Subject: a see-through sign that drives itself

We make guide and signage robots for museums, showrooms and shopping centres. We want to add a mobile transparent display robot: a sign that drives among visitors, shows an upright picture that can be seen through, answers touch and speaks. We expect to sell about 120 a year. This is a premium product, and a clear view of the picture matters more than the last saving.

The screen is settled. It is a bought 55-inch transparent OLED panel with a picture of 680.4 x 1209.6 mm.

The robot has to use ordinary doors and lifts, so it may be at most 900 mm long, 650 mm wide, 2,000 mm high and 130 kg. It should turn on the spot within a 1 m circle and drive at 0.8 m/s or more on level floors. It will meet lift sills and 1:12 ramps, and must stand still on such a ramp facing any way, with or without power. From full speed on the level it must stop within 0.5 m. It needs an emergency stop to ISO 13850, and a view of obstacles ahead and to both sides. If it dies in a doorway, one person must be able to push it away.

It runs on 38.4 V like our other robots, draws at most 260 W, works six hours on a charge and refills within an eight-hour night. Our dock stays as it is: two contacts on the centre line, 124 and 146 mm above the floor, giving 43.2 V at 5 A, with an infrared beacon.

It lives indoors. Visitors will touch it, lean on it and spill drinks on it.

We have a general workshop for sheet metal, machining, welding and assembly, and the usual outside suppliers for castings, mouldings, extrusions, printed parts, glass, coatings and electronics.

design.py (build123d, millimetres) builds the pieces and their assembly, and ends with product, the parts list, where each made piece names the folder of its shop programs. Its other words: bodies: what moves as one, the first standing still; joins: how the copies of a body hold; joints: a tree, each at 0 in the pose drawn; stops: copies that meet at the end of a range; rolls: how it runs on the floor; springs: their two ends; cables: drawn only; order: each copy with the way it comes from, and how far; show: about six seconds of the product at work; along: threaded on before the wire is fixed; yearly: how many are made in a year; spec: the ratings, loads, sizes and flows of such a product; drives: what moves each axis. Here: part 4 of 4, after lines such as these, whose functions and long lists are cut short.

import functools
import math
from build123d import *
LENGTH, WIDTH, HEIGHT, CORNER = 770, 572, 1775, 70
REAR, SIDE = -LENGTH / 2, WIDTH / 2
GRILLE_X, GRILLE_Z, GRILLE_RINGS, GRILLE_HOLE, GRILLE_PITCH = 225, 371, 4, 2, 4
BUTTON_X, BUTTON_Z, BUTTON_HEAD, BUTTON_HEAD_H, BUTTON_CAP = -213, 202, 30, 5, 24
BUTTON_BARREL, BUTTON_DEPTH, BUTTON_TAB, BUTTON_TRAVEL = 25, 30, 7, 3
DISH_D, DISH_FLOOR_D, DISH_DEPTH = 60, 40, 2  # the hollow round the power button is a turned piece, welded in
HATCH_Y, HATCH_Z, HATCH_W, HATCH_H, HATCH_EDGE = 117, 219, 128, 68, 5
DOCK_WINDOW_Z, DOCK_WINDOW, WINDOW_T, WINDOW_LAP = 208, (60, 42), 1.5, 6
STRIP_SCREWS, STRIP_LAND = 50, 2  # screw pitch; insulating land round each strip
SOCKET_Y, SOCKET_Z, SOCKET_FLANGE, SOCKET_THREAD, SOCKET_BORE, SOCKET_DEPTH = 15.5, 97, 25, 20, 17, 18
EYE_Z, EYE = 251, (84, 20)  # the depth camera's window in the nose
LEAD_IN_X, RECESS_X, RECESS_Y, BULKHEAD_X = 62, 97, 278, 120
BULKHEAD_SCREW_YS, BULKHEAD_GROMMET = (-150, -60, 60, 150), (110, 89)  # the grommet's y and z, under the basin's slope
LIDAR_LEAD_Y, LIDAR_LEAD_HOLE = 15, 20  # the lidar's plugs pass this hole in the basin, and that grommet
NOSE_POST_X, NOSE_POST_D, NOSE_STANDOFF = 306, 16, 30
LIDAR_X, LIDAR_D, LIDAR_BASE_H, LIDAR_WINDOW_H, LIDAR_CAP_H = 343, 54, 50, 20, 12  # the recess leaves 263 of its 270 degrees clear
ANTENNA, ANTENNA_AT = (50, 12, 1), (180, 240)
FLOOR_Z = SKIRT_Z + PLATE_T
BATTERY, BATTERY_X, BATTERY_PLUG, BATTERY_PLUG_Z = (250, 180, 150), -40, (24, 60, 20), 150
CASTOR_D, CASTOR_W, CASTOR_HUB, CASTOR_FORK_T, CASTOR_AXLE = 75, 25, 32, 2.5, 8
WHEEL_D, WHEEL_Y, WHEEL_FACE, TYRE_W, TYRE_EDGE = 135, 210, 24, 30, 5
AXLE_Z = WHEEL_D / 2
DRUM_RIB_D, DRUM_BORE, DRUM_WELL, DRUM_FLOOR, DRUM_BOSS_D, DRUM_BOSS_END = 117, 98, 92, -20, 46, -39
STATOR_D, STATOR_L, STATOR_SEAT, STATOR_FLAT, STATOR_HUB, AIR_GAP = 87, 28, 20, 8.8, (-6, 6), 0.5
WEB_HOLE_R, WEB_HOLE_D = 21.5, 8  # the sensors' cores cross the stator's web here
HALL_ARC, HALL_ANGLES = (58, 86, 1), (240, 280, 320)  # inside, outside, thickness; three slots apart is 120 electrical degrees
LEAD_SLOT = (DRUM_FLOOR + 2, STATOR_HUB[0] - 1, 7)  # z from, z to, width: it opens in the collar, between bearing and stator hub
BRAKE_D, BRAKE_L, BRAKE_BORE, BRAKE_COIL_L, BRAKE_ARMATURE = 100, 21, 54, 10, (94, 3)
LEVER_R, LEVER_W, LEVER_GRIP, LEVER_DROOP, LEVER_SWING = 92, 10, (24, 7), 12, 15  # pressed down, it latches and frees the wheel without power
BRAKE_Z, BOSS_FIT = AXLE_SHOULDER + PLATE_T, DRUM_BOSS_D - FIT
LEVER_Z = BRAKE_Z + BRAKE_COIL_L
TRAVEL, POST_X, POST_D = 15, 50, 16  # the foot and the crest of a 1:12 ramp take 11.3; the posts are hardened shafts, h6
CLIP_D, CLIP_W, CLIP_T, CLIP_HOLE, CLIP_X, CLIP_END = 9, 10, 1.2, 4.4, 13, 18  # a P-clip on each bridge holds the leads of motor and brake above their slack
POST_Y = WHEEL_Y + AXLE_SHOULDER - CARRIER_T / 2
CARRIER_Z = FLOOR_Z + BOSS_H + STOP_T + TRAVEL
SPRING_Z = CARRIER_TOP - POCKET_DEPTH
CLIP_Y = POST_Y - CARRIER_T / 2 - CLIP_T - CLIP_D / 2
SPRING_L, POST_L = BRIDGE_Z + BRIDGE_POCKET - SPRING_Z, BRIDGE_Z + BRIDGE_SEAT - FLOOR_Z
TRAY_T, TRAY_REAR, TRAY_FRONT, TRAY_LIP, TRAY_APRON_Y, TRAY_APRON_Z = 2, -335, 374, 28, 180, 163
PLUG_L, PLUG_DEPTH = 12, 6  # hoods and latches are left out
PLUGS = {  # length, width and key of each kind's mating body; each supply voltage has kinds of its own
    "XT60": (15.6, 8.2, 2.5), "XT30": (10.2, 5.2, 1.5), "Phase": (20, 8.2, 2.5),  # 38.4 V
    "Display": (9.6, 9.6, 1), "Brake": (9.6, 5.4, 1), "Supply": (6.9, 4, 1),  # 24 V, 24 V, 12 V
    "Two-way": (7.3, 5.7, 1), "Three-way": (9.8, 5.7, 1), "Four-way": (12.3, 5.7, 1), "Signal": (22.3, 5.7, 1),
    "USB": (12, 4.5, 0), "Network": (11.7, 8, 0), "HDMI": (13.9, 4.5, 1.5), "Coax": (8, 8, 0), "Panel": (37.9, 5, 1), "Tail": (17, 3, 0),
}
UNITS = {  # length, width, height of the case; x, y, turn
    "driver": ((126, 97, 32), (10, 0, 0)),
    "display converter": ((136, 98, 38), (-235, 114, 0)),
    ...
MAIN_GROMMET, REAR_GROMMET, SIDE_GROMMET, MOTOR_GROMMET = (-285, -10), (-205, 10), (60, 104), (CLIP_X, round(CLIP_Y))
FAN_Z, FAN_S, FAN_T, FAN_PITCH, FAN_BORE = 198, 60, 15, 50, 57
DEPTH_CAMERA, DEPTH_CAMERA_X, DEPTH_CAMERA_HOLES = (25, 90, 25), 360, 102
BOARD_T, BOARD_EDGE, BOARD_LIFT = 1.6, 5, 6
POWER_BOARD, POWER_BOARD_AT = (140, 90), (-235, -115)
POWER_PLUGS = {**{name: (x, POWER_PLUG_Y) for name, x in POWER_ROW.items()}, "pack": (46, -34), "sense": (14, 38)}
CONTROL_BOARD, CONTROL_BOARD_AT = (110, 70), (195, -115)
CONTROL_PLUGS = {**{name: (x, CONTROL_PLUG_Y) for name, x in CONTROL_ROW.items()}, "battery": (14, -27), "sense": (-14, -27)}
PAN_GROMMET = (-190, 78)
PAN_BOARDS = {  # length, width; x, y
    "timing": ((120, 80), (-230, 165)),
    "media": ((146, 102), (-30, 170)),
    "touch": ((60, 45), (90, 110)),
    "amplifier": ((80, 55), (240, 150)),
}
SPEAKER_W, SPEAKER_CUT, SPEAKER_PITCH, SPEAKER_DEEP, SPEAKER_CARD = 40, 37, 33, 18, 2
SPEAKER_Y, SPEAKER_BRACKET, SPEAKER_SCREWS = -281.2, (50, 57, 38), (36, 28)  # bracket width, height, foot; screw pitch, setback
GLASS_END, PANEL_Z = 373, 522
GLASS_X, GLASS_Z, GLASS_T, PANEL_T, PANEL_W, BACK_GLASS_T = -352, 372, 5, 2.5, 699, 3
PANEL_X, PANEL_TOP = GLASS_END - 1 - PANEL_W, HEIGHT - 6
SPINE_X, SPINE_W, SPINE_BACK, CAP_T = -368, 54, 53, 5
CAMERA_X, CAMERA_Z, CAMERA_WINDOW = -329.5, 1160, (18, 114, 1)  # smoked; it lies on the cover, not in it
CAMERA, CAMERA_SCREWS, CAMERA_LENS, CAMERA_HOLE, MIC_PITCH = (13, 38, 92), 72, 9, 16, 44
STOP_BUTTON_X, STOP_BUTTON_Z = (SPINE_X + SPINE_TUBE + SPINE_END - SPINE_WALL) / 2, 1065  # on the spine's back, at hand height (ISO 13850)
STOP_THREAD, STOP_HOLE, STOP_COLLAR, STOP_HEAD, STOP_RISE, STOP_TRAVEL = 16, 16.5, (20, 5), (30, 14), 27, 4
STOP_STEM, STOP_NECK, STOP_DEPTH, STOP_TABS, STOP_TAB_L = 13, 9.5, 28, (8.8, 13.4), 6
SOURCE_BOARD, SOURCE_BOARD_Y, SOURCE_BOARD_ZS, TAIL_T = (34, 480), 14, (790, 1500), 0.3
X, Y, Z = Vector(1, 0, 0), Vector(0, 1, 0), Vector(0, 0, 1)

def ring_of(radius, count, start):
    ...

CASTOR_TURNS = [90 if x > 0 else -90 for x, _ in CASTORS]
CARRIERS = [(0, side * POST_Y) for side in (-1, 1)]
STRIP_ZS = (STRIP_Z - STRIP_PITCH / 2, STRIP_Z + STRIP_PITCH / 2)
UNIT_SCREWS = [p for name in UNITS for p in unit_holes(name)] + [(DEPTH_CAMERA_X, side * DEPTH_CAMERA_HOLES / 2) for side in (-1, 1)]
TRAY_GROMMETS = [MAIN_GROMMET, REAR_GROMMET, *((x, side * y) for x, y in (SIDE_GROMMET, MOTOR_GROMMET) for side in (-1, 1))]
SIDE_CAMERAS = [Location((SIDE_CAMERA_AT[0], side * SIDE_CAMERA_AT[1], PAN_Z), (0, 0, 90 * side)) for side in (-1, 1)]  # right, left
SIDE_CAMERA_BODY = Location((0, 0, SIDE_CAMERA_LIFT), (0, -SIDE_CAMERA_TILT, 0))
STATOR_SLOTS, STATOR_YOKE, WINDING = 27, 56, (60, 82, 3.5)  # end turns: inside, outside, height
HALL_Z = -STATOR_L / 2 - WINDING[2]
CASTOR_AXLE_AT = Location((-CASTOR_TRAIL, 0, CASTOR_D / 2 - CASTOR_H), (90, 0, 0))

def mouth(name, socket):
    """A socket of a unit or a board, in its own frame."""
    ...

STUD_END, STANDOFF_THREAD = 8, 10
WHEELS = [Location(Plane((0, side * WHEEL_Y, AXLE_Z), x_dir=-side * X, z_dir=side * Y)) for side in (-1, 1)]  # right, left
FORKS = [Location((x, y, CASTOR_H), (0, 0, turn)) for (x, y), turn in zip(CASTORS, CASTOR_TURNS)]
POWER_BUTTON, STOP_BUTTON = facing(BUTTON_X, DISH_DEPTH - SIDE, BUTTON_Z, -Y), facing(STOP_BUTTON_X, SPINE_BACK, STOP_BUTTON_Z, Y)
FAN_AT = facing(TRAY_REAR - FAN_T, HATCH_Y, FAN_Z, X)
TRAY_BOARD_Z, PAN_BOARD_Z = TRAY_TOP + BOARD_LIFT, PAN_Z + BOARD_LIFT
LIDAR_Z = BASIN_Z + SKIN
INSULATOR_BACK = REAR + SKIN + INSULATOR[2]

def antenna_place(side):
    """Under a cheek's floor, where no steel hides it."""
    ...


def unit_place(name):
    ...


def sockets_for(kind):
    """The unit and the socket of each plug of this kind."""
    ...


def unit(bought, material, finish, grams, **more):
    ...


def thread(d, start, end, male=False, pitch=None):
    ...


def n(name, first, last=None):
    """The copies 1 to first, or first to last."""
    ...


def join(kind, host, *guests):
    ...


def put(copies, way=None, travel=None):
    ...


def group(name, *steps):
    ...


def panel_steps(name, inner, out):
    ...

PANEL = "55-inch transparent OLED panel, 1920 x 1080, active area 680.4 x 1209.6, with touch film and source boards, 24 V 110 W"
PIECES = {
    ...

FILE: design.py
    "Amplifier": unit("class D stereo amplifier 2 x 3 W, 12 V", "FR4", "green plastic", 45),
    "Speaker": unit("square-framed voice speaker 40 mm, 4 ohm, 3 W", "zinc steel", "black", 44),
    "Deck magnet": unit("ferrite pot magnet 20 x 7 with M4 x 8 stud, 30 N", "steel", "zinc steel", 13, threads=[thread(4, (0, 0, 0), (0, 0, -STUD_END), True)]),
    "Camera bar": unit("full-HD camera, 45 degrees, with microphone array, USB 5 V 1.5 W", "ABS", "black plastic", 45,
                       threads=[thread(3, (0, side * CAMERA_SCREWS / 2, 0), (0, side * CAMERA_SCREWS / 2, 8)) for side in (-1, 1)]),
    "Cover glass": unit("toughened glass 725 x 1403 x 5, polished edges", "glass", "#b8b8b8 clear", 12700),
    "OLED panel": unit(PANEL, "glass", "#a8a8a8 clear", 4300),
    "Source board": unit(PANEL, "FR4", "green plastic", 60),
    "Back glass": unit("toughened glass 694 x 1247 x 3, polished edges", "glass", "clear", 6500),
}

SIDES = ((1, "right", -Y), (2, "left", Y))  # copy number, name, outward
BUSH_STACK = ("Lower bush", "Bush spacer", "Upper bush", "Bush circlip")
CASTOR_NAMES = ("front right", "front left", "rear right", "rear left")

BODIES = {"frame": ["Floor plate-1"], "fan": ["Fan rotor-1"], "power cap": ["Power button cap-1"], "stop cap": ["Stop button cap-1"]}
JOINTS = [
    {"name": "fan", "type": "hinge", "on": "frame", "moves": "fan", "at": FAN_AT.position, "axis": X},
    {"name": "power button", "type": "slide", "on": "frame", "moves": "power cap", "at": POWER_BUTTON.position, "axis": Y, "range": [0, BUTTON_TRAVEL]},
    {"name": "stop button", "type": "slide", "on": "frame", "moves": "stop cap", "at": STOP_BUTTON.position, "axis": -Y, "range": [0, STOP_TRAVEL]},
]
JOINS, STOPS, DRIVES, DRIVE_STEPS = [], [], [], []
for k, side, out in SIDES:
    a, b = 2 * k - 1, 2 * k
    BODIES[f"{side} carrier"] = [*(f"{p}-{k}" for p in ("Carrier", "Axle clamp", "Axle", "Stator", "Winding", "Hall and encoder board", "Hall sensors")), *n("Axle clamp screw", 4 * k - 3, 4 * k),
                                 f"Brake body-{k}", f"Brake plate-{k}", *n("Brake screw", 4 * k - 3, 4 * k), *n("Brake plate screw", a, b),
                                 *(copy for p in (*BUSH_STACK, "Bearing inner ring") for copy in n(p, a, b)), *n("Stop ring", a + 4, b + 4)]
    BODIES[f"{side} wheel"] = [*(f"{p}-{k}" for p in ("Drum", "Tyre", "Wheel cover", "Hub cap", "Magnet ring", "Encoder ring", "Shaft seal", "Brake disc")), *n("Bearing outer ring", a, b),
                               *n("Wheel cover screw", 6 * k - 5, 6 * k), *n("Hub cap screw", 3 * k - 2, 3 * k)]
    BODIES[f"{side} release"] = [f"Brake lever-{k}"]
    JOINTS += [{"name": f"{side} suspension", "type": "slide", "on": "frame", "moves": f"{side} carrier", "at": [0, out.Y * POST_Y, CARRIER_Z], "axis": Z, "range": [-TRAVEL, TRAVEL]},
               {"name": f"{side} wheel", "type": "hinge", "on": f"{side} carrier", "moves": f"{side} wheel", "at": WHEELS[k - 1].position, "axis": Y},
               {"name": f"{side} brake release", "type": "hinge", "on": f"{side} carrier", "moves": f"{side} release", "at": (WHEELS[k - 1] * Pos(0, 0, LEVER_Z)).position,
                "axis": out, "range": [0, LEVER_SWING], "holds_by": [f"Brake lever-{k}", f"Brake body-{k}"]}]
    STOPS += [{"joint": f"{side} suspension", "at": -TRAVEL, "between": [f"Carrier-{k}", f"Stop ring-{a}"]},
              {"joint": f"{side} suspension", "at": TRAVEL, "between": [f"Stop ring-{a + 4}", f"Post bridge-{k}"]}]
    DRIVES += [{"joint": f"{side} wheel", "by": [f"Stator-{k}", f"Magnet ring-{k}"], "rated": 6, "peak": 15, "speed": 850, "brake": True}]
    JOINS += [*join("press", f"Axle-{k}", f"Stator-{k}"), *join("press", f"Drum-{k}", f"Bearing outer ring-{a}", f"Shaft seal-{k}"),
              *join("glue", f"Drum-{k}", f"Magnet ring-{k}", f"Tyre-{k}", f"Brake disc-{k}"), *join("press", f"Wheel cover-{k}", f"Bearing outer ring-{b}"),
              *join("glue", f"Wheel cover-{k}", f"Encoder ring-{k}"), *join("glue", f"Winding-{k}", f"Hall sensors-{k}"),
              *join("snap", f"Carrier-{k}", *n("Bush circlip", a, b)), *join("glue", f"Carrier-{k}", *n("Stop ring", a + 4, b + 4)),
              *([f"Post boss-{p}", f"Stop ring-{p}", "glue"] for p in (a, b))]  # the rubber rings are self-adhesive
    DRIVE_STEPS += [
        group(f"{side} stator", put(f"Axle-{k}"), put([f"Stator-{k}", f"Winding-{k}", f"Hall and encoder board-{k}", f"Hall sensors-{k}"], out, 50)),
        group(f"{side} cover", put(f"Wheel cover-{k}"), put([f"Bearing inner ring-{b}", f"Bearing outer ring-{b}"], -out, 20), put(f"Encoder ring-{k}", -out, 10)),
        group(f"{side} motor", put(f"Drum-{k}"), put(f"Tyre-{k}", out, 40), put([f"Bearing inner ring-{a}", f"Bearing outer ring-{a}"], out, 60),
              put(f"Magnet ring-{k}", out, 45), put(f"@{side} stator", out, 110), put(f"@{side} cover", out, 25), put(n("Wheel cover screw", 6 * k - 5, 6 * k), out, 15),
              put(f"Shaft seal-{k}", -out, 50), put(f"Hub cap-{k}", out, 10), put(n("Hub cap screw", 3 * k - 2, 3 * k), out, 12),
              put([f"Brake body-{k}", f"Brake disc-{k}", f"Brake lever-{k}"], -out, 70), put(f"Brake plate-{k}", -out, 50), put(n("Brake screw", 4 * k - 3, 4 * k), -out, 50)),
        group(f"{side} drive", put(f"Carrier-{k}"), *(put(n(p, a, b), Z, 100) for p in BUSH_STACK), put(n("Stop ring", a + 4, b + 4), Z, 20),
              put(f"@{side} motor", -Z, 130), put(f"Axle clamp-{k}", -Z, 60), put(n("Axle clamp screw", 4 * k - 3, 4 * k), -Z, 70), put(n("Brake plate screw", a, b), out, 100)),
        put(f"@{side} drive", Z, 340),
    ]
for k, (name, fork) in enumerate(zip(CASTOR_NAMES, FORKS), 1):
    BODIES[f"{name} fork"], BODIES[f"{name} castor"] = [f"Castor fork-{k}"], [f"Castor wheel-{k}"]
    JOINTS += [{"name": f"{name} swivel", "type": "hinge", "on": "frame", "moves": f"{name} fork", "at": fork.position, "axis": Z},
               {"name": f"{name} castor", "type": "hinge", "on": f"{name} fork", "moves": f"{name} castor", "at": (fork * CASTOR_AXLE_AT).position, "axis": X}]

JOINS += [
    *join("weld", "Floor plate-1", *n("Upright", 6), *n("Castor bracket", 4), *n("Post boss", 4)), *([f"Tray lug-{k}", f"Upright-{k}", "weld"] for k in range(1, 7)),  # MIG fillets
    *join("weld", "Spine beam-1", *n("Beam nut", 4)), *(j for k in range(1, 5) for j in join("weld", f"Castor bracket-{k}", *n("Castor nut", 4 * k - 3, 4 * k))),  # projection welds
    *join("weld", "Spine beam-1", *n("Upright", 2)), *join("weld", "Cross beam-1", *n("Upright", 3, 4)), *join("weld", "Cross beam-2", *n("Upright", 5, 6)),
    *join("weld", "Socket foot-1", "Socket web-1", "Socket gusset-1"), *join("weld", "Socket web-1", "Socket gusset-1"),
    *join("weld", "Upper plate-1", "Rim-1"), *join("weld", "Waist ledge-1", "Waist-1"),  # TIG stitches on the inside
    *join("weld", "Right shell-1", *n("Shell foot", 7), *n("Shell tab", 2), *n("Lap strip", 3), "Button dish-1", *n("Insulator stud", 2)),  # spot and stud welds
    *join("weld", "Left shell-1", *n("Shell foot", 8, 10), *n("Shell tab", 3, 4)),
    *join("weld", "Front deck-1", *n("Deck pin", 4)), *join("weld", "Back deck-1", *n("Deck pin", 5, 8)),
    *join("magnet", "Front deck-1", *n("Deck magnet", 3)), *join("magnet", "Back deck-1", *n("Deck magnet", 4, 6)),  # a finger in the rim's notch lifts each with 65 N
    *join("press", "Bulkhead-1", *n("Bulkhead nut", 4)), *join("press", "Basin-1", *n("Lidar nut", 4)),
    *join("press", "Right cheek-1", *n("Cheek insert", 3)), *join("press", "Left cheek-1", *n("Cheek insert", 4, 6)),  # melted in
    *join("press", "Electronics tray-1", *n("Unit nut", len(UNIT_SCREWS)), *n("Apron nut", 6), *n("Tray standoff", 8)),
    *join("press", "Right shell-1", *n("Hatch nut", 6)), *([f"Shell nut-{k}", f"Shell foot-{k}", "press"] for k in range(1, 11)),
    *([f"Tab nut-{k}", f"Shell tab-{k}", "press"] for k in range(1, 5)), *join("press", "Speaker bracket-1", *n("Speaker nut", 4)), *join("press", "Speaker bracket-2", *n("Speaker nut", 5, 8)),
    *join("press", "Waist-1", *n("Waist nut", 6)), *join("press", "Upper plate-1", *n("Pan nut", 8), *n("Pan standoff", 16)),
    *join("snap", "Bulkhead-1", "Bulkhead grommet-1"), *join("snap", "Electronics tray-1", *n("Tray grommet", len(TRAY_GROMMETS))),
    *join("snap", "Upper plate-1", "Pan grommet-1"), *join("snap", "Spine-1", "Spine grommet-1"),
    *join("glue", "Right cheek-1", "Antenna-1"), *join("glue", "Left cheek-1", "Antenna-2"), *join("glue", "Right shell-1", "Dock window-1", "Nose window-1"), *join("glue", "Rim-1", *n("Side window", 2)),
    *(j for k in (1, 2) for host, guest in (("Battery strap", "Strap pad"), ("Clamp angle", "Foot gasket")) for j in join("glue", f"{host}-{k}", *n(guest, 2 * k - 1, 2 * k))),
    *join("glue", "Upper plate-1", "Front kerb-1", "Back kerb-1"), *join("glue", "Front deck-1", "Deck seal-1"), *join("glue", "Back deck-1", "Deck seal-2"),  # self-adhesive
    *join("glue", "Speaker-1", "Speaker gasket-1"), *join("glue", "Speaker-2", "Speaker gasket-2"),
    *join("glue", "Spine-1", "Spine gasket-1"), *join("glue", "Spine cover-1", "Spine gasket-2", "Camera window-1"), *join("glue", "Clamp spacer-1", *n("Setting block", 2)),
    *join("glue", "OLED panel-1", "Cover glass-1", "Back glass-1"),  # optically clear adhesive
    *join("glue", "OLED panel-1", *n("Source board", 2)),  # the flex tails come bonded
    *join("glue", "Cover glass-1", *n("Board holder", 6)), *join("glue", "Source board-1", *n("Board holder", 3)), *join("glue", "Source board-2", *n("Board holder", 4, 6)),  # acrylic tape
    *join("press", "Charge socket-1", "Charge socket insert-1"), *join("press", "Service socket-1", "Service socket insert-1"),
]

TRAY_UNITS = dict(zip(UNITS, ("Motor driver-1", "Display converter-1", "Logic converter-1", "Navigation computer-1", "Contactor-1")))
PAN_UNITS = dict(zip(PAN_BOARDS, ("Timing board-1", "Media board-1", "Touch controller-1", "Amplifier-1")))
PLUGGED = {f"{kind} plug-{k}": name for kind in PLUGS for k, (name, _) in enumerate(sockets_for(kind), 1)}
TRAY_PLUGS, PAN_PLUGS = ([copy for copy, name in PLUGGED.items() if name in units] for units in (TRAY_UNITS, PAN_UNITS))
JOINS += [[copy, (TRAY_UNITS | PAN_UNITS)[name], "press"] for copy, name in PLUGGED.items()]  # they are plugged in and latch

ORDER = [
    # chassis weldment
    put("Floor plate-1"), put(n("Post boss", 4), Z, 20), put(n("Castor bracket", 4), Z, 50), put(n("Castor nut", 16), Z, 20), put(n("Upright", 6), Z, 50), put(n("Tray lug", 6), Z, 120),
    put(["Spine beam-1", *n("Cross beam", 2)], Z, 50), put(n("Beam nut", 4), -Z, 45),
    # running gear
    *(put([f"Castor plate-{k}", f"Castor fork-{k}", f"Castor wheel-{k}"], -Z, 110) for k in range(1, 5)),
    *({"put": [f"Castor screw-{k}" for k in range(1, 17) if (k - 1) // 2 % 2 == half], "path": [[0, 0, -40], [way, 0, 0], [0, 0, -70]]} for half, way in ((0, -8), (1, 8))),  # past the axle bolt
    put(n("Guide post", 4), Z, 280), put(n("Post screw", 4), -Z, 90), put(n("Stop ring", 4), Z, 280), *DRIVE_STEPS,
    put(n("Spring", 2), Z, 210), put(n("Post bridge", 2), Z, 130), put(n("Bridge screw", 4), Z, 130),
    *(put(f"{name}-{k}", -out, 30) for k, _, out in SIDES for name in ("Lead clip", "Lead clip screw")),
    # battery
    {"put": ["Battery tray-1"], "path": [[0, 0, 50], [560, 0, 0]]}, {"put": ["Battery-1"], "path": [[0, 0, 50], [560, 0, 0]]},
    *(step for k in (1, 2) for step in (group(f"strap {k}", put(f"Battery strap-{k}"), put(n("Strap pad", 2 * k - 1, 2 * k), X, 30)), {"put": [f"@strap {k}"], "path": [[0, 0, 50], [560, 0, 0]]})),
    put(n("Strap screw", 4), Z, 200),
    # lidar recess
    group("bulkhead", put("Bulkhead-1"), put(n("Bulkhead nut", 4), -Z, 10), put("Bulkhead grommet-1", X, 30)),
    {"put": ["@bulkhead"], "path": [[40, 0, 0], [0, 0, 50], [260, 0, 0]]}, put(n("Bulkhead screw", 4), Z, 100),
    put(n("Basin standoff", 4), Z, 100), put("Nose post-1", Z, 280), put("Nose post screw-1", -Z, 90),
    *(step for k, side, out in SIDES for step in (
        group(f"{side} cheek", put(f"{side.title()} cheek-1"), put(n("Cheek insert", 3 * k - 2, 3 * k), -Z, 15), put(f"Antenna-{k}", -Z, 40)),
        {"put": [f"@{side} cheek"], "path": [[0, 0, 50], [340, 0, 0]]})),
    put(n("Cheek screw", 6), -Z, 90),
    group("basin", put("Basin-1"), put(n("Lidar nut", 4), -Z, 10), put(["Lidar base-1", "Lidar window-1", "Lidar cap-1"], Z, 60), put(n("Lidar screw", 4), Z, 90)),
    {"put": ["@basin"], "path": [[0, 0, 125], [280, 0, 0]]}, put(n("Basin screw", 4), Z, 100),
    {"put": ["Roof-1"], "path": [[0, 0, 10], [340, 0, 0]]}, put(n("Roof screw", 4), Z, 60), put("Nose standoff-1", Z, 140),
    # electronics
    group("tray", put("Electronics tray-1"), put([*n("Unit nut", len(UNIT_SCREWS)), *n("Tray standoff", 8)], -Z, 90),
          put(n("Apron nut", 6), X, 15), put(n("Tray grommet", len(TRAY_GROMMETS)), Z, 40),
          put([*TRAY_UNITS.values(), "Depth camera-1", "Power board-1", "Control board-1"], Z, 60),
          put([*n("Unit screw", len(UNIT_SCREWS)), *n("Tray board screw", 8)], Z, 60),
          put(["Fan frame-1", "Fan rotor-1"], -X, 20), put("Dock receiver-1", -X, 20), put([*n("Fan screw", 4), *n("Receiver screw", 2)], -X, 40)),
    {"put": ["@tray"], "path": [[0, 0, 6], [-770, 0, 0]]}, put([*n("Tray screw", 6), "Tray nose screw-1"], Z, 110),
    # the chassis' leads are drawn up through the grommets, plugs and all, and the tray is wired; the plugs go in round the cross beams
    {"put": [copy for copy in TRAY_PLUGS if PLUGGED[copy] == "computer"], "path": [[0, 0, 40], [40, 0, 0], [0, 0, 70]]},
    {"put": [copy for copy in TRAY_PLUGS if PLUGGED[copy] != "computer"], "path": [[0, 0, 20], [10, 0, 0], [0, 0, 90]]},
    # deck pan
    group("waist", put("Waist ledge-1"), put("Waist-1", Z, 20), put(n("Waist nut", 6), -Z, 40)),
    group("pan", put("Upper plate-1"), put("Rim-1", Z, 20), put([*n("Pan nut", 8), *n("Pan standoff", 16)], -Z, 20), put("Pan grommet-1", Z, 70), put("@waist", -Z, 30), put(n("Waist screw", 6), Z, 80),
          put("Side window-1", Y, 20), put("Side window-2", -Y, 20)),
    put("@pan", Z, 60), put(n("Beam screw", 12), Z, 80), put(["Front kerb-1", "Back kerb-1"], Z, 70),
    # display
    group("socket", put("Socket foot-1"), put("Socket web-1", Z, 20), put("Socket gusset-1", Z, 60)),
    group("laminate", put("Cover glass-1"), put(["OLED panel-1", *n("Source board", 2)], Y, 20), put("Back glass-1", Y, 60), put(n("Board holder", 6), -X, 30)),
    group("spine cover", put("Spine cover-1"), put("Spine gasket-2", Y, 20), put("Camera window-1", -Y, 10)),
    group("display", put("Spine-1"), put("Camera bar-1", -Y, 60), put(n("Camera screw", 2), Y, 15), put("Spine gasket-1", -Y, 10),
          put(["Stop button-1", "Stop button cap-1"], Y, 20), put("Stop button nut-1", -Y, 60), put("Stop button contacts-1", -Y, 60),
          put("Spine grommet-1", X, 15), put("@socket", -Z, 70), put(n("Spine foot screw", 4), -Z, 35),
          put("@laminate", -Y, 130), put("@spine cover", -Y, 80), put([*n("Spine screw", 7), *n("Web screw", 2)], Y, 140), put("Spine cap-1", Z, 15), put(n("Spine cap screw", 4), Z, 25)),
    *(group(f"clamp {k}", put(f"Clamp angle-{k}"), put(n("Foot gasket", 2 * k - 1, 2 * k), way, 10)) for k, way in ((1, -Y), (2, Y))),
    put("@clamp 1", Z, 70), put(n("Clamp foot screw", 4), Z, 80), put("Clamp spacer-1", -Y, 30), put(n("Setting block", 2), -Y, 30),
    {"put": ["@display"], "path": [[0, -3, 0], [0, 0, 80]]}, put(n("Socket screw", 4), Z, 80),
    {"put": ["@clamp 2"], "path": [[0, -10, 0], [0, 0, 80]]}, put(n("Clamp bolt", 5), -Y, 50), put(n("Clamp nut", 5), Y, 30), put(n("Clamp foot screw", 5, 8), Z, 80),
    # shell; with its halves off, and the leads unplugged and drawn back through their grommets, the tray and then the battery come out at the rear
    group("right shell", put("Right shell-1"), put(n("Shell foot", 7), -Z, 40), put(n("Shell tab", 2), Z, 30), put(n("Lap strip", 3), Y, 40), put(n("Insulator stud", 2), X, 20),
          put("Button dish-1", Y, 20), put(n("Shell nut", 7), Z, 10), put(n("Tab nut", 2), -Z, 20), put(n("Hatch nut", 6), X, 20),
          put(["Hatch-1", "Dock window-1"], -X, 10), put(n("Hatch screw", 6), -X, 15), put("Nose window-1", -X, 20),
          put("Insulator-1", X, 30), put(n("Insulator nut", 2), X, 20), put(n("Charging strip", 2), -X, 15),
          put(n("Strip washer", 4), X, 20), put(n("Strip spring washer", 4), X, 20), put(n("Strip screw", 4), X, 25),
          *panel_steps("Charge socket", "insert", -X), *panel_steps("Service socket", "insert", -X), *panel_steps("Power button", "cap", -Y)),
    group("left shell", put("Left shell-1"), put(n("Shell foot", 8, 10), -Z, 40), put(n("Shell tab", 3, 4), Z, 30), put(n("Shell nut", 8, 10), Z, 10), put(n("Tab nut", 3, 4), -Z, 20)),
    put("@right shell", -Y, 520), put("@left shell", Y, 100), put(n("Shell screw", 10), -Z, 90), put(n("Tab screw", 4), Z, 110),
    # boards, speakers and deck
    put([*PAN_UNITS.values()], Z, 70), put(n("Pan board screw", 16), Z, 70), put(PAN_PLUGS, Z, 70),

    *(step for k in (1, 2) for step in (
        group(f"speaker {k}", put(f"Speaker bracket-{k}"), put(n("Speaker nut", 4 * k - 3, 4 * k), Y, 45), put(f"Speaker-{k}", -Y, 25),
              put(n("Speaker screw", 4 * k - 3, 4 * k), -Y, 15), put(f"Speaker gasket-{k}", -Y, 10)),
        {"put": [f"@speaker {k}"], "path": [[0, 5, 0], [0, 0, 70]]})),
    put(n("Speaker bracket screw", 4), Z, 70), put(n("Side camera", 2), Z, 70), put(n("Side camera screw", 4), Z, 70), put(n("Deck post", 6), Z, 80), put(n("Deck magnet", 6), Z, 25),
    *(step for k, name, out in ((1, "Front deck", -Y), (2, "Back deck", Y)) for step in (
        group(name, put(f"{name}-1"), put(n("Deck pin", 4 * k - 3, 4 * k), -Z, 15), put(f"Deck seal-{k}", -Z, 15)), {"put": [f"@{name}"], "path": [[0, 0, 20], list(out * 300)]})),
]


# ======== Harness

BEND = 3.3  # radius, in diameters of the cable
LANES, PAN_LANES, SPEAKER_LANES = (270, 275, 280, 286, 292), (383, 391), (378, 383)  # heights over the tray and over the pan
CROSS_XS, CROSS_YS = (-230, -150), (-106, -66, -25, 25, 43)  # lanes between the units
LOOP_X, LOOP_Y, LOOP_ZS = -45, 102, (105, 145, 195)  # the slack of the motor's leads
IN_AXLE, SHEATH_END = {"phase": 1.5, "signal": -2.5}, DRUM_FLOOR - 2  # their heights over the axle's centre; z where their sheaths end
WHEEL_LEADS = {  # diameter, colour, place in the clip, z from which it rises, lane
    "phase": (5, "black", (0, 2), LOOP_ZS[2], LANES[3]), "signal": (3, "grey", (3, -0.7), LOOP_ZS[2], LANES[1]), "brake": (4, "black", (0, -2.5), LOOP_ZS[2] + 8, LANES[1]),
}
BRAKE_WAY = (-82, 133, 160)  # x and z where the brake's lead passes the carrier's end; z of its slack
ANTENNA_WAY, LIDAR_WAY = (82, SIDE_GROMMET[1] + 11), (100, 185)  # x and y where the first rises behind the bulkhead; x of the second, and its z under the tray
LIDAR_RISER, DISPLAY_JOG = (SIDE_GROMMET[0] + 6, SIDE_GROMMET[1]), (290, 320)  # z from and to, where the display's supply steps under the pan's grommet
BATTERY_PLUG_X, SWITCH_INPUT_Y = BATTERY_X - (BATTERY[0] + BATTERY_PLUG[0]) / 2, MAIN_GROMMET[1] - 20
BUTTON_TAB_Y, STRIP_LUG_X, SOCKET_PIN_X = SIDE - DISH_DEPTH - BUTTON_DEPTH - BUTTON_TAB, INSULATOR_BACK + 4, REAR + SOCKET_DEPTH + 5
NOSE_GAP_X, SPEAKER_BACK, SPEAKER_LANE_Y = GLASS_END + 5, SPEAKER_Y + SPEAKER_DEEP, -225
SIDE_LEAD_Y, SIDE_LEAD_Z = 235, 300  # the side cameras' leads: beside the boards on the deck pan, and under the pan
PANEL_Y, SOURCE_BOARD_X = (GLASS_T + PANEL_T) / 2, PANEL_X - TAIL_T - BOARD_T / 2
SOURCE_BOARD_FEET, SPINE_JOG = [z - SOURCE_BOARD[1] / 2 for z in SOURCE_BOARD_ZS], 40  # the length over which a lead changes its lane
CHANNEL_WAYS = {"upper": (-320, 13), "camera": (-325, 15), "stop": (-324, 26), "halt": (-320.5, 21)}  # x and y before the lower source board
SPINE_LANES = {  # x and y at the channel's foot, z in the exit
    "lower": (SOURCE_BOARD_X, 25.5, 380), "upper": (SOURCE_BOARD_X, 31, 380), "camera": (-335, 24, 374), "stop": (-335, 28, 374), "halt": (-335, 32, 374),
    "rows": (-324, 21.5, 377), "columns": (-324, 20, 377),
}
CORE_PITCH, CORE_ZS = 2.1, (LEAD_SLOT[0] + 5, LEAD_SLOT[1] - 2.5)  # where the phases and the signal cores leave the axle
REAR_WAYS = [(REAR_GROMMET[0] + x, REAR_GROMMET[1] + y) for x, y in ring_of(9.5, 8, 0)]
PAN_WAYS = [(PAN_GROMMET[0] + x, PAN_GROMMET[1] + y) for x, y in ring_of(8.5, 6, -25)]


def lead(d, colour, corners, bodies=None):
    """A cable along straight runs, bent round each corner."""
    corners = [Vector(c) for c in corners]
    bodies = bodies or ["frame"] * len(corners)
    ways = [(b - a).normalized() for a, b in zip(corners, corners[1:])]
    points = [(bodies[0], corners[0], ways[0])]
    for body, corner, before, after in zip(bodies[1:], corners[1:], ways, ways[1:]):
        back = BEND * d * math.tan(math.radians(before.get_angle(after)) / 2)
        points += [(body, corner - before * back, before), (body, corner + after * back, after)]
    points.append((bodies[-1], corners[-1], ways[-1]))
    return {"d": d, "finish": f"{colour} rubber", "through": [[body, [round(v, 1) for v in at], [round(v, 3) for v in way]] for body, at, way in points]}


def lane(z, *points):
    return [(x, y, z) for x, y, *_ in points]


def arch(z, start, *points):
    """Up from start, along a lane at height z, and down to the last point."""
    return [start, *lane(z, start, *points), points[-1]]


def rising(start, hole, z, *points):
    """Level from start to under a grommet, up through it to height z, and on as an arch."""
    return [start, *arch(z, (*hole, start[2]), *points)]


def along_x(start, end):
    """The corner and the end of a run that goes along x first."""
    return (end[0], start[1]), end


def along_y(start, end):
    return (start[0], end[1]), end


def by_lane(start, y, end):
    return start, (start[0], y), (end[0], y), end


def plug(name, socket, beside=0):
    return tuple((unit_place(name) * mouth(name, socket) * Pos(beside, 0, PLUG_L - PLUG_DEPTH)).position)


def power(socket, beside=0):
    return POWER_BOARD_AT[0] + POWER_PLUGS[socket][0] + beside, POWER_BOARD_AT[1] + POWER_PLUGS[socket][1], TRAY_BOARD_Z + BOARD_T


def control(socket):
    return CONTROL_BOARD_AT[0] + CONTROL_PLUGS[socket][0], CONTROL_BOARD_AT[1] + CONTROL_PLUGS[socket][1], TRAY_BOARD_Z + BOARD_T


def link(d, colour, z, start, turn, end):
    return lead(d, colour, arch(z, start, *turn(start, end)))


def pan_feed(d, colour, start, z, way, pan_z, end, *points):
    """From the tray, by the points, up through the deck pan's grommet."""
    return lead(d, colour, [start, *lane(z, start, *points), *arch(pan_z, (*way, z), *along_x(way, end))])


def display_supply(way):
    start = plug("display converter", "out")
    return lead(6, "red", [start, *lane(DISPLAY_JOG[0], start), *arch(PAN_LANES[0], (*way, DISPLAY_JOG[1]), plug("timing", "supply"))])


def wheel_leads(side, name):
    """The motor's two leads, one over the other in the axle, and the brake's; from their slack they rise through the clip and the tray."""
    brake_y, (way_x, way_z, slack_z) = side * (WHEEL_Y + BRAKE_Z + BRAKE_COIL_L / 2), BRAKE_WAY
    ways = {"brake": [(0, brake_y, AXLE_Z + BRAKE_D / 2), (0, brake_y, way_z), (way_x, brake_y, way_z), (way_x, side * LOOP_Y, slack_z)]}
    for kind, up in IN_AXLE.items():
        y, z = side * (LOOP_Y + up), AXLE_Z + up
        ways[kind] = [(0, side * (WHEEL_Y + SHEATH_END), z), (0, y, z), (0, y, LOOP_ZS[0]), (LOOP_X, y, LOOP_ZS[1])]
    return [lead(d, colour, ways[kind] + arch(top, (CLIP_X + x, side * (CLIP_Y + y), low), plug("driver", f"{name} {kind}")), [f"{name} carrier"] * 3 + ["frame"] * 5)
            for kind, (d, colour, (x, y), low, top) in WHEEL_LEADS.items()]


def motor_cores(wheel, name):
    """From the ends of the leads' sheaths out of the axle's slot: the phases to the end turns, the signal cores through the stator's web to the sensors."""
    (phase, signal), end_turns, hall_z = IN_AXLE.values(), HALL_Z + WINDING[2] / 2, HALL_Z - HALL_ARC[2] / 2
    cores = [(2, colour, [(x, phase, SHEATH_END), (x, phase, CORE_ZS[0]), (x, WINDING[0] / 2, end_turns)]) for colour, x in (("yellow", -CORE_PITCH), ("green", 0), ("blue", CORE_PITCH))]
    cores += [(2.5, "grey", [(0, signal, SHEATH_END), (0, signal, CORE_ZS[1]), (0, WEB_HOLE_R, CORE_ZS[1]), (0, WEB_HOLE_R, STATOR_HUB[1])]),
              (1.5, "grey", [(0, -WEB_HOLE_R, STATOR_HUB[1]), (0, -WEB_HOLE_R, hall_z), (0, -HALL_ARC[0] / 2, hall_z)])]
    return [lead(d, colour, [(wheel * Pos(p)).position for p in corners], [f"{name} carrier"] * len(corners)) for d, colour, corners in cores]


def antenna_lead(side, z, *points):
    start, (x, y) = (antenna_place(side) * Pos(-20, 0, ANTENNA[2])).position, ANTENNA_WAY
    corners = [start, *lane(FLOOR_Z + 10, start, (x, start.Y), (x, side * y))]
    return lead(1.5, "grey", corners + rising((x, side * y, LOOP_ZS[2]), (SIDE_GROMMET[0], side * y), z, *points))


def lidar_lead(colour, beside, z, *points):
    """Under the basin, through the bulkhead's grommet and up through the tray's."""
    (y, high), start, (x, low) = BULKHEAD_GROMMET, (LIDAR_X, LIDAR_LEAD_Y + beside, LIDAR_Z), LIDAR_WAY
    corners = [start, *lane(FLOOR_Z + 8, start, (BULKHEAD_X + 120, start[1])), *lane(high, (BULKHEAD_X + 35, y + beside), (x, y + beside))]
    return lead(4, colour, corners + rising((x, y + beside, low), (LIDAR_RISER[0], LIDAR_RISER[1] + beside), z, *points))


def speaker_lead(side, socket, z):
    start, x = plug("amplifier", socket), side * GRILLE_X
    return lead(3, "black", [start, *lane(z, start, (NOSE_GAP_X, start[1] - 25), (NOSE_GAP_X, SPEAKER_LANE_Y)), *lane(GRILLE_Z, (x, SPEAKER_LANE_Y), (x, SPEAKER_BACK))])


def side_camera_lead(place, socket, drop):
    """From the camera's back along the deck pan, down through one of its windows and on to the computer."""
    start, end = (place * SIDE_CAMERA_BODY * Pos(-DEPTH_CAMERA[0] / 2, 0, 0)).position, plug("computer", socket)
    y = math.copysign(SIDE_LEAD_Y, start.Y)
    return lead(4, "black", [start, *lane(start.Z, (start.X, y), (drop[0], y), drop), *lane(SIDE_LEAD_Z, drop, *along_y(drop, end)), end])


def spine_lead(d, corners, name, socket):
    """Down the spine's channel, out at its foot and across the deck pan."""
    foot, end = SPINE_LANES[socket], plug(name, socket)
    return lead(d, "black", [*corners, *lane(foot[2], foot, *along_x(foot, end)), end])


def down_channel(start, drop, way):
    """From start into its way past the lower source board, and under that into its lane."""
    x, y, z = start
    return [start, (x, y, z - 8), (*CHANNEL_WAYS[way], z - drop), (*CHANNEL_WAYS[way], SOURCE_BOARD_FEET[0] - 5), (*SPINE_LANES[way][:2], SOURCE_BOARD_FEET[0] - SPINE_JOG)]


def stop_lead(side, way, hole, z, *points):
    """From one contact of the stop button down the spine, through the deck pan's grommet and along a lane over the tray."""
    start, foot = (STOP_BUTTON_X + side * STOP_TABS[0] / 2, SPINE_BACK - STOP_DEPTH - STOP_TAB_L / 2, STOP_BUTTON_Z - STOP_TABS[1] / 2), SPINE_LANES[way]
    return lead(3, "yellow", [*down_channel(start, 22, way), *lane(foot[2], foot, *along_x(foot, hole)), *lane(z, hole, *points), points[-1]])


def touch_tail(socket):
    x, y, _ = SPINE_LANES[socket]
    return spine_lead(1, [(x, PANEL_Y, PANEL_Z), (x, PANEL_Y, PANEL_Z - 30), (x, y, PANEL_Z - 30 - SPINE_JOG)], "touch", socket)


# Rails
#   38.4 V, 30 A: battery's output (protection board, 30 A fuse) -> power board. The power button works the battery's switch input, which cuts that output.
#   38.4 V, 20 A fuse, 30 A peak: power board -> contactor -> motor driver.
#   24 V, 8 A: power board (10 A fuse) -> display converter -> timing board -> source boards and panel.
#   24 V, 2 x 1 A: the motor driver's brake outputs, which it makes from its own supply behind the contactor.
#   12 V, 8 A: power board (5 A fuse) -> logic converter -> navigation computer, lidar, control board, media board; the amplifier through the last.
#   5 V, 0.1 A: regulator on the control board, for its controller and the dock receiver; USB sensors take 5 V from their computers.
#   43.2 V, 5 A in: charging strips and charge socket -> a pair of diodes each -> 10 A fuse on the power board -> battery's charge port.
#   Their return is a net of its own, to that port's negative, so that the battery's protection board can end the charge.
# Loads and inputs
#   Each hub motor, with its Hall sensors and encoder: one channel of the motor driver, by two leads. That of the phases
#   (5 mm, 3 x 1.5 mm2, 15 A peak) ends in a 30 A plug, and that of the sensors (3 mm, 7 cores) in a plug of its own.
#   Each holding brake: a brake output of the motor driver, by a 4 mm lead (2 x 0.5 mm2); 0.63 A lifts it, and half the voltage keeps it open.
#   The driver does the slowing, and drops the brakes when the robot stands. Without power their springs close them:
#   2 x 8 N m hold 237 N, where a 1:12 ramp pulls with 97 N, and stop the robot from 1 m/s in 0.3 m.
#   The release levers free the wheels for pushing; each opens a switch in its coil's lead, and the driver won't run with an open coil.
#   Stop button: one contact goes to the driver's stop input, set to brake from 1 m/s in 0.7 s. The other feeds the contactor's coil
#   on the control board, where a capacitor holds it in for 0.8 s or more; then motors and brakes lose their supply. Releasing the button
#   starts nothing: the coil's transistor stays off until the robot is started again at the screen.
#   The contactor's coil, and the fan: a transistor each on the control board. Dock receiver: inputs of the control board.
#   The four two-way leads at the control board can't be swapped: stop button XH, coil VH, fan PH, 12 V supply a latching plug of 3 mm pitch.
#   Strips and charge socket: an optocoupler and a sense line each to the control board; a live charge socket turns the coil's transistor off.
#   Battery gauge and motor driver: the control board's RS-485 bus.
#   Lidar: 12 V, 0.25 A from an outlet of the logic converter, by a lead of its own (2 x 0.75 mm2).
#   Lidar (Ethernet), depth camera and side cameras (USB), antennas and service socket: navigation computer.
#   Camera bar and touch controller (USB), timing board (HDMI), amplifier: media board. Speakers: amplifier.
# Ties every 100 mm, the in-line plugs at the right shell, the edging where leads pass the deck pan's windows and the potting in the axles are left out
CABLES = [
    # 38.4 V: 4 mm2 from the battery, 2.5 mm2 to the driver, 1.5 mm2 elsewhere; each lead has both poles, but those of the strips one
    lead(8, "red", rising((BATTERY_PLUG_X, MAIN_GROMMET[1], BATTERY_PLUG_Z), MAIN_GROMMET, LANES[3], power("battery"))),
    link(6.5, "red", LANES[3], power("drive"), along_y, plug("contactor", "in")),
    link(6.5, "red", LANES[3], plug("contactor", "out"), along_y, plug("driver", "feed")),
    lead(5, "red", arch(LANES[3], power("display"), plug("display converter", "in"))),
    lead(5, "red", arch(LANES[3], *by_lane(power("logic"), CROSS_YS[4], plug("logic converter", "in")))),
    lead(3, "red", rising((STRIP_LUG_X, STRIP_SCREWS / 2, STRIP_ZS[1]), REAR_WAYS[3], LANES[1], power("dock", -2.5))),
    lead(3, "black", rising((STRIP_LUG_X, STRIP_SCREWS / 2, STRIP_ZS[0]), REAR_WAYS[4], LANES[0], power("dock", 2.5))),
    lead(5, "red", rising((SOCKET_PIN_X, -SOCKET_Y, SOCKET_Z), REAR_WAYS[7], LANES[0], power("socket"))),
    lead(5, "red", rising((BATTERY_PLUG_X, REAR_WAYS[0][1], BATTERY_PLUG_Z), REAR_WAYS[0], LANES[3], power("pack"))),
    *wheel_leads(-1, "right"), *wheel_leads(1, "left"), *motor_cores(WHEELS[0], "right"), *motor_cores(WHEELS[1], "left"),
    # buttons
    lead(3, "grey", [*lane(BUTTON_Z, (BUTTON_X, -BUTTON_TAB_Y), (BUTTON_X, SWITCH_INPUT_Y)), *lane(BATTERY_PLUG_Z, (BUTTON_X, SWITCH_INPUT_Y), (BATTERY_PLUG_X, SWITCH_INPUT_Y))]),
    stop_lead(-1, "stop", PAN_WAYS[3], LANES[4], *by_lane((CROSS_XS[0], PAN_WAYS[3][1]), CROSS_YS[1], control("stop"))),
    stop_lead(1, "halt", PAN_WAYS[4], LANES[2], plug("driver", "stop")),
    # control board
    link(3, "grey", LANES[1], control("coil"), along_y, plug("contactor", "coil")),
    link(3, "grey", LANES[2], power("sense"), along_x, control("sense")),
    lead(3, "grey", rising((BATTERY_PLUG_X, REAR_WAYS[1][1], BATTERY_PLUG_Z), REAR_WAYS[1], LANES[4], *along_x(REAR_WAYS[1], control("battery")))),
    lead(2, "grey", arch(LANES[4], *by_lane((TRAY_REAR - FAN_T / 2, HATCH_Y, FAN_Z + FAN_S / 2), CROSS_YS[0], control("fan")))),
    lead(3, "grey", rising((TRAY_REAR, 0, DOCK_WINDOW_Z), REAR_WAYS[6], LANES[2], *by_lane(REAR_WAYS[6], CROSS_YS[2], control("receiver"))[1:])),
    link(3, "grey", LANES[0], control("driver"), along_y, plug("driver", "bus")),
    lead(4, "red", arch(LANES[4], *by_lane(plug("logic converter", "control"), CROSS_YS[3], control("supply")))),
    link(3, "grey", LANES[0], control("computer"), along_x, plug("computer", "serial")),
    # navigation computer
    lead(4, "red", arch(LANES[3], plug("logic converter", "computer"), plug("computer", "supply"))),
    lead(4, "black", rising((DEPTH_CAMERA_X - DEPTH_CAMERA[0] / 2, 30, EYE_Z), (DEPTH_CAMERA_X - 35, 30), LANES[3], plug("computer", "camera"))),
    lidar_lead("black", -3, LANES[3], plug("computer", "lidar")),
    lidar_lead("red", 3, LANES[2], *along_y(LIDAR_RISER, plug("logic converter", "lidar"))),
    lead(4, "grey", rising((SOCKET_PIN_X, SOCKET_Y, SOCKET_Z), REAR_GROMMET, LANES[3], *along_x(REAR_GROMMET, plug("computer", "service")))),
    antenna_lead(-1, LANES[2], (NOSE_POST_X - 30, -ANTENNA_WAY[1]), *along_y((NOSE_POST_X - 30, 0), plug("computer", "right"))),
    antenna_lead(1, LANES[1], plug("computer", "left")),
    side_camera_lead(SIDE_CAMERAS[0], "right side", (305, -185)), side_camera_lead(SIDE_CAMERAS[1], "left side", (318, 180)),
    # up to the deck pan, and across it
    display_supply(PAN_WAYS[5]),
    pan_feed(4, "red", plug("logic converter", "media"), LANES[4], PAN_WAYS[1], PAN_LANES[0], plug("media", "supply")),
    pan_feed(4, "blue", plug("computer", "network"), LANES[2], PAN_WAYS[0], PAN_LANES[1], plug("media", "network"), (CROSS_XS[1], plug("computer", "network")[1])),
    lead(5, "black", arch(PAN_LANES[0], plug("media", "video"), plug("timing", "video"))),
    lead(3, "black", arch(PAN_LANES[0], plug("media", "touch"), plug("touch", "media"))),
    link(4, "black", PAN_LANES[0], plug("media", "audio"), along_x, plug("amplifier", "in")),
    speaker_lead(1, "front", SPEAKER_LANES[0]), speaker_lead(-1, "rear", SPEAKER_LANES[1]),
    # up the spine; the panel's leads are round bundles of micro-coax and supply cores, and their plugs pass the grommet end on
    spine_lead(5, [(*SPINE_LANES["lower"][:2], SOURCE_BOARD_FEET[0])], "timing", "lower"),
    spine_lead(5, down_channel((SOURCE_BOARD_X, SPINE_LANES["upper"][1], SOURCE_BOARD_FEET[1]), SPINE_JOG, "upper"), "timing", "upper"),
    spine_lead(3, down_channel((CAMERA_X, CHANNEL_WAYS["camera"][1], CAMERA_Z - CAMERA[2] / 2), SPINE_JOG, "camera"), "media", "camera"),
    touch_tail("rows"), touch_tail("columns"),
]

RUN = 900

product = {
    "name": "Mobile transparent display robot",
    "yearly": 120,
    "pieces": PIECES,
    "bodies": BODIES,
    "joins": JOINS,
    "joints": JOINTS,
    "stops": STOPS,
    "drives": DRIVES,
    "springs": [{"copy": f"Spring-{k}", "from": ["frame", [x, y, SPRING_Z + SPRING_L]], "to": ["left carrier" if y > 0 else "right carrier", [x, y, SPRING_Z]]} for k, (x, y) in enumerate(CARRIERS, 1)],
    "rolls": {"along": X, "wheels": [["right wheel", "Tyre-1"], ["left wheel", "Tyre-2"]]},
    "cables": CABLES,
    "order": ORDER,
    "show": [
        {"move": {"power button": BUTTON_TRAVEL}, "seconds": 0.4},
        {"light": True, "seconds": 0.4},
        {"move": {f"{name} swivel": -turn for name, turn in zip(CASTOR_NAMES, CASTOR_TURNS)}, "seconds": 0.8},
        {"move": {"roll": RUN, "fan": 3600, **{f"{name} castor": math.copysign(RUN / CASTOR_D * 360 / math.pi, -turn) for name, turn in zip(CASTOR_NAMES, CASTOR_TURNS)}}, "seconds": 2.5},
        {"move": {"right suspension": TRAVEL, "left suspension": TRAVEL}, "seconds": 0.5},
        {"move": {"right suspension": 0, "left suspension": 0}, "seconds": 0.5},
        {"move": {"stop button": STOP_TRAVEL}, "seconds": 0.4},
    ],
    # 260 W is the most that it draws, with a white screen and both drives working. The six hours are at the mean of 149 W:
    # the panel 60 with its usual content, the other electronics 49, the converters' loss 15, driving and the open brakes 25; 90% of 1152 Wh would last seven.
    "spec": {"size": [LENGTH, WIDTH, HEIGHT], "grams": 110500, "volts": 38.4, "watts": 260, "run_hours": 6},  # the size is without strips, sockets and buttons
}
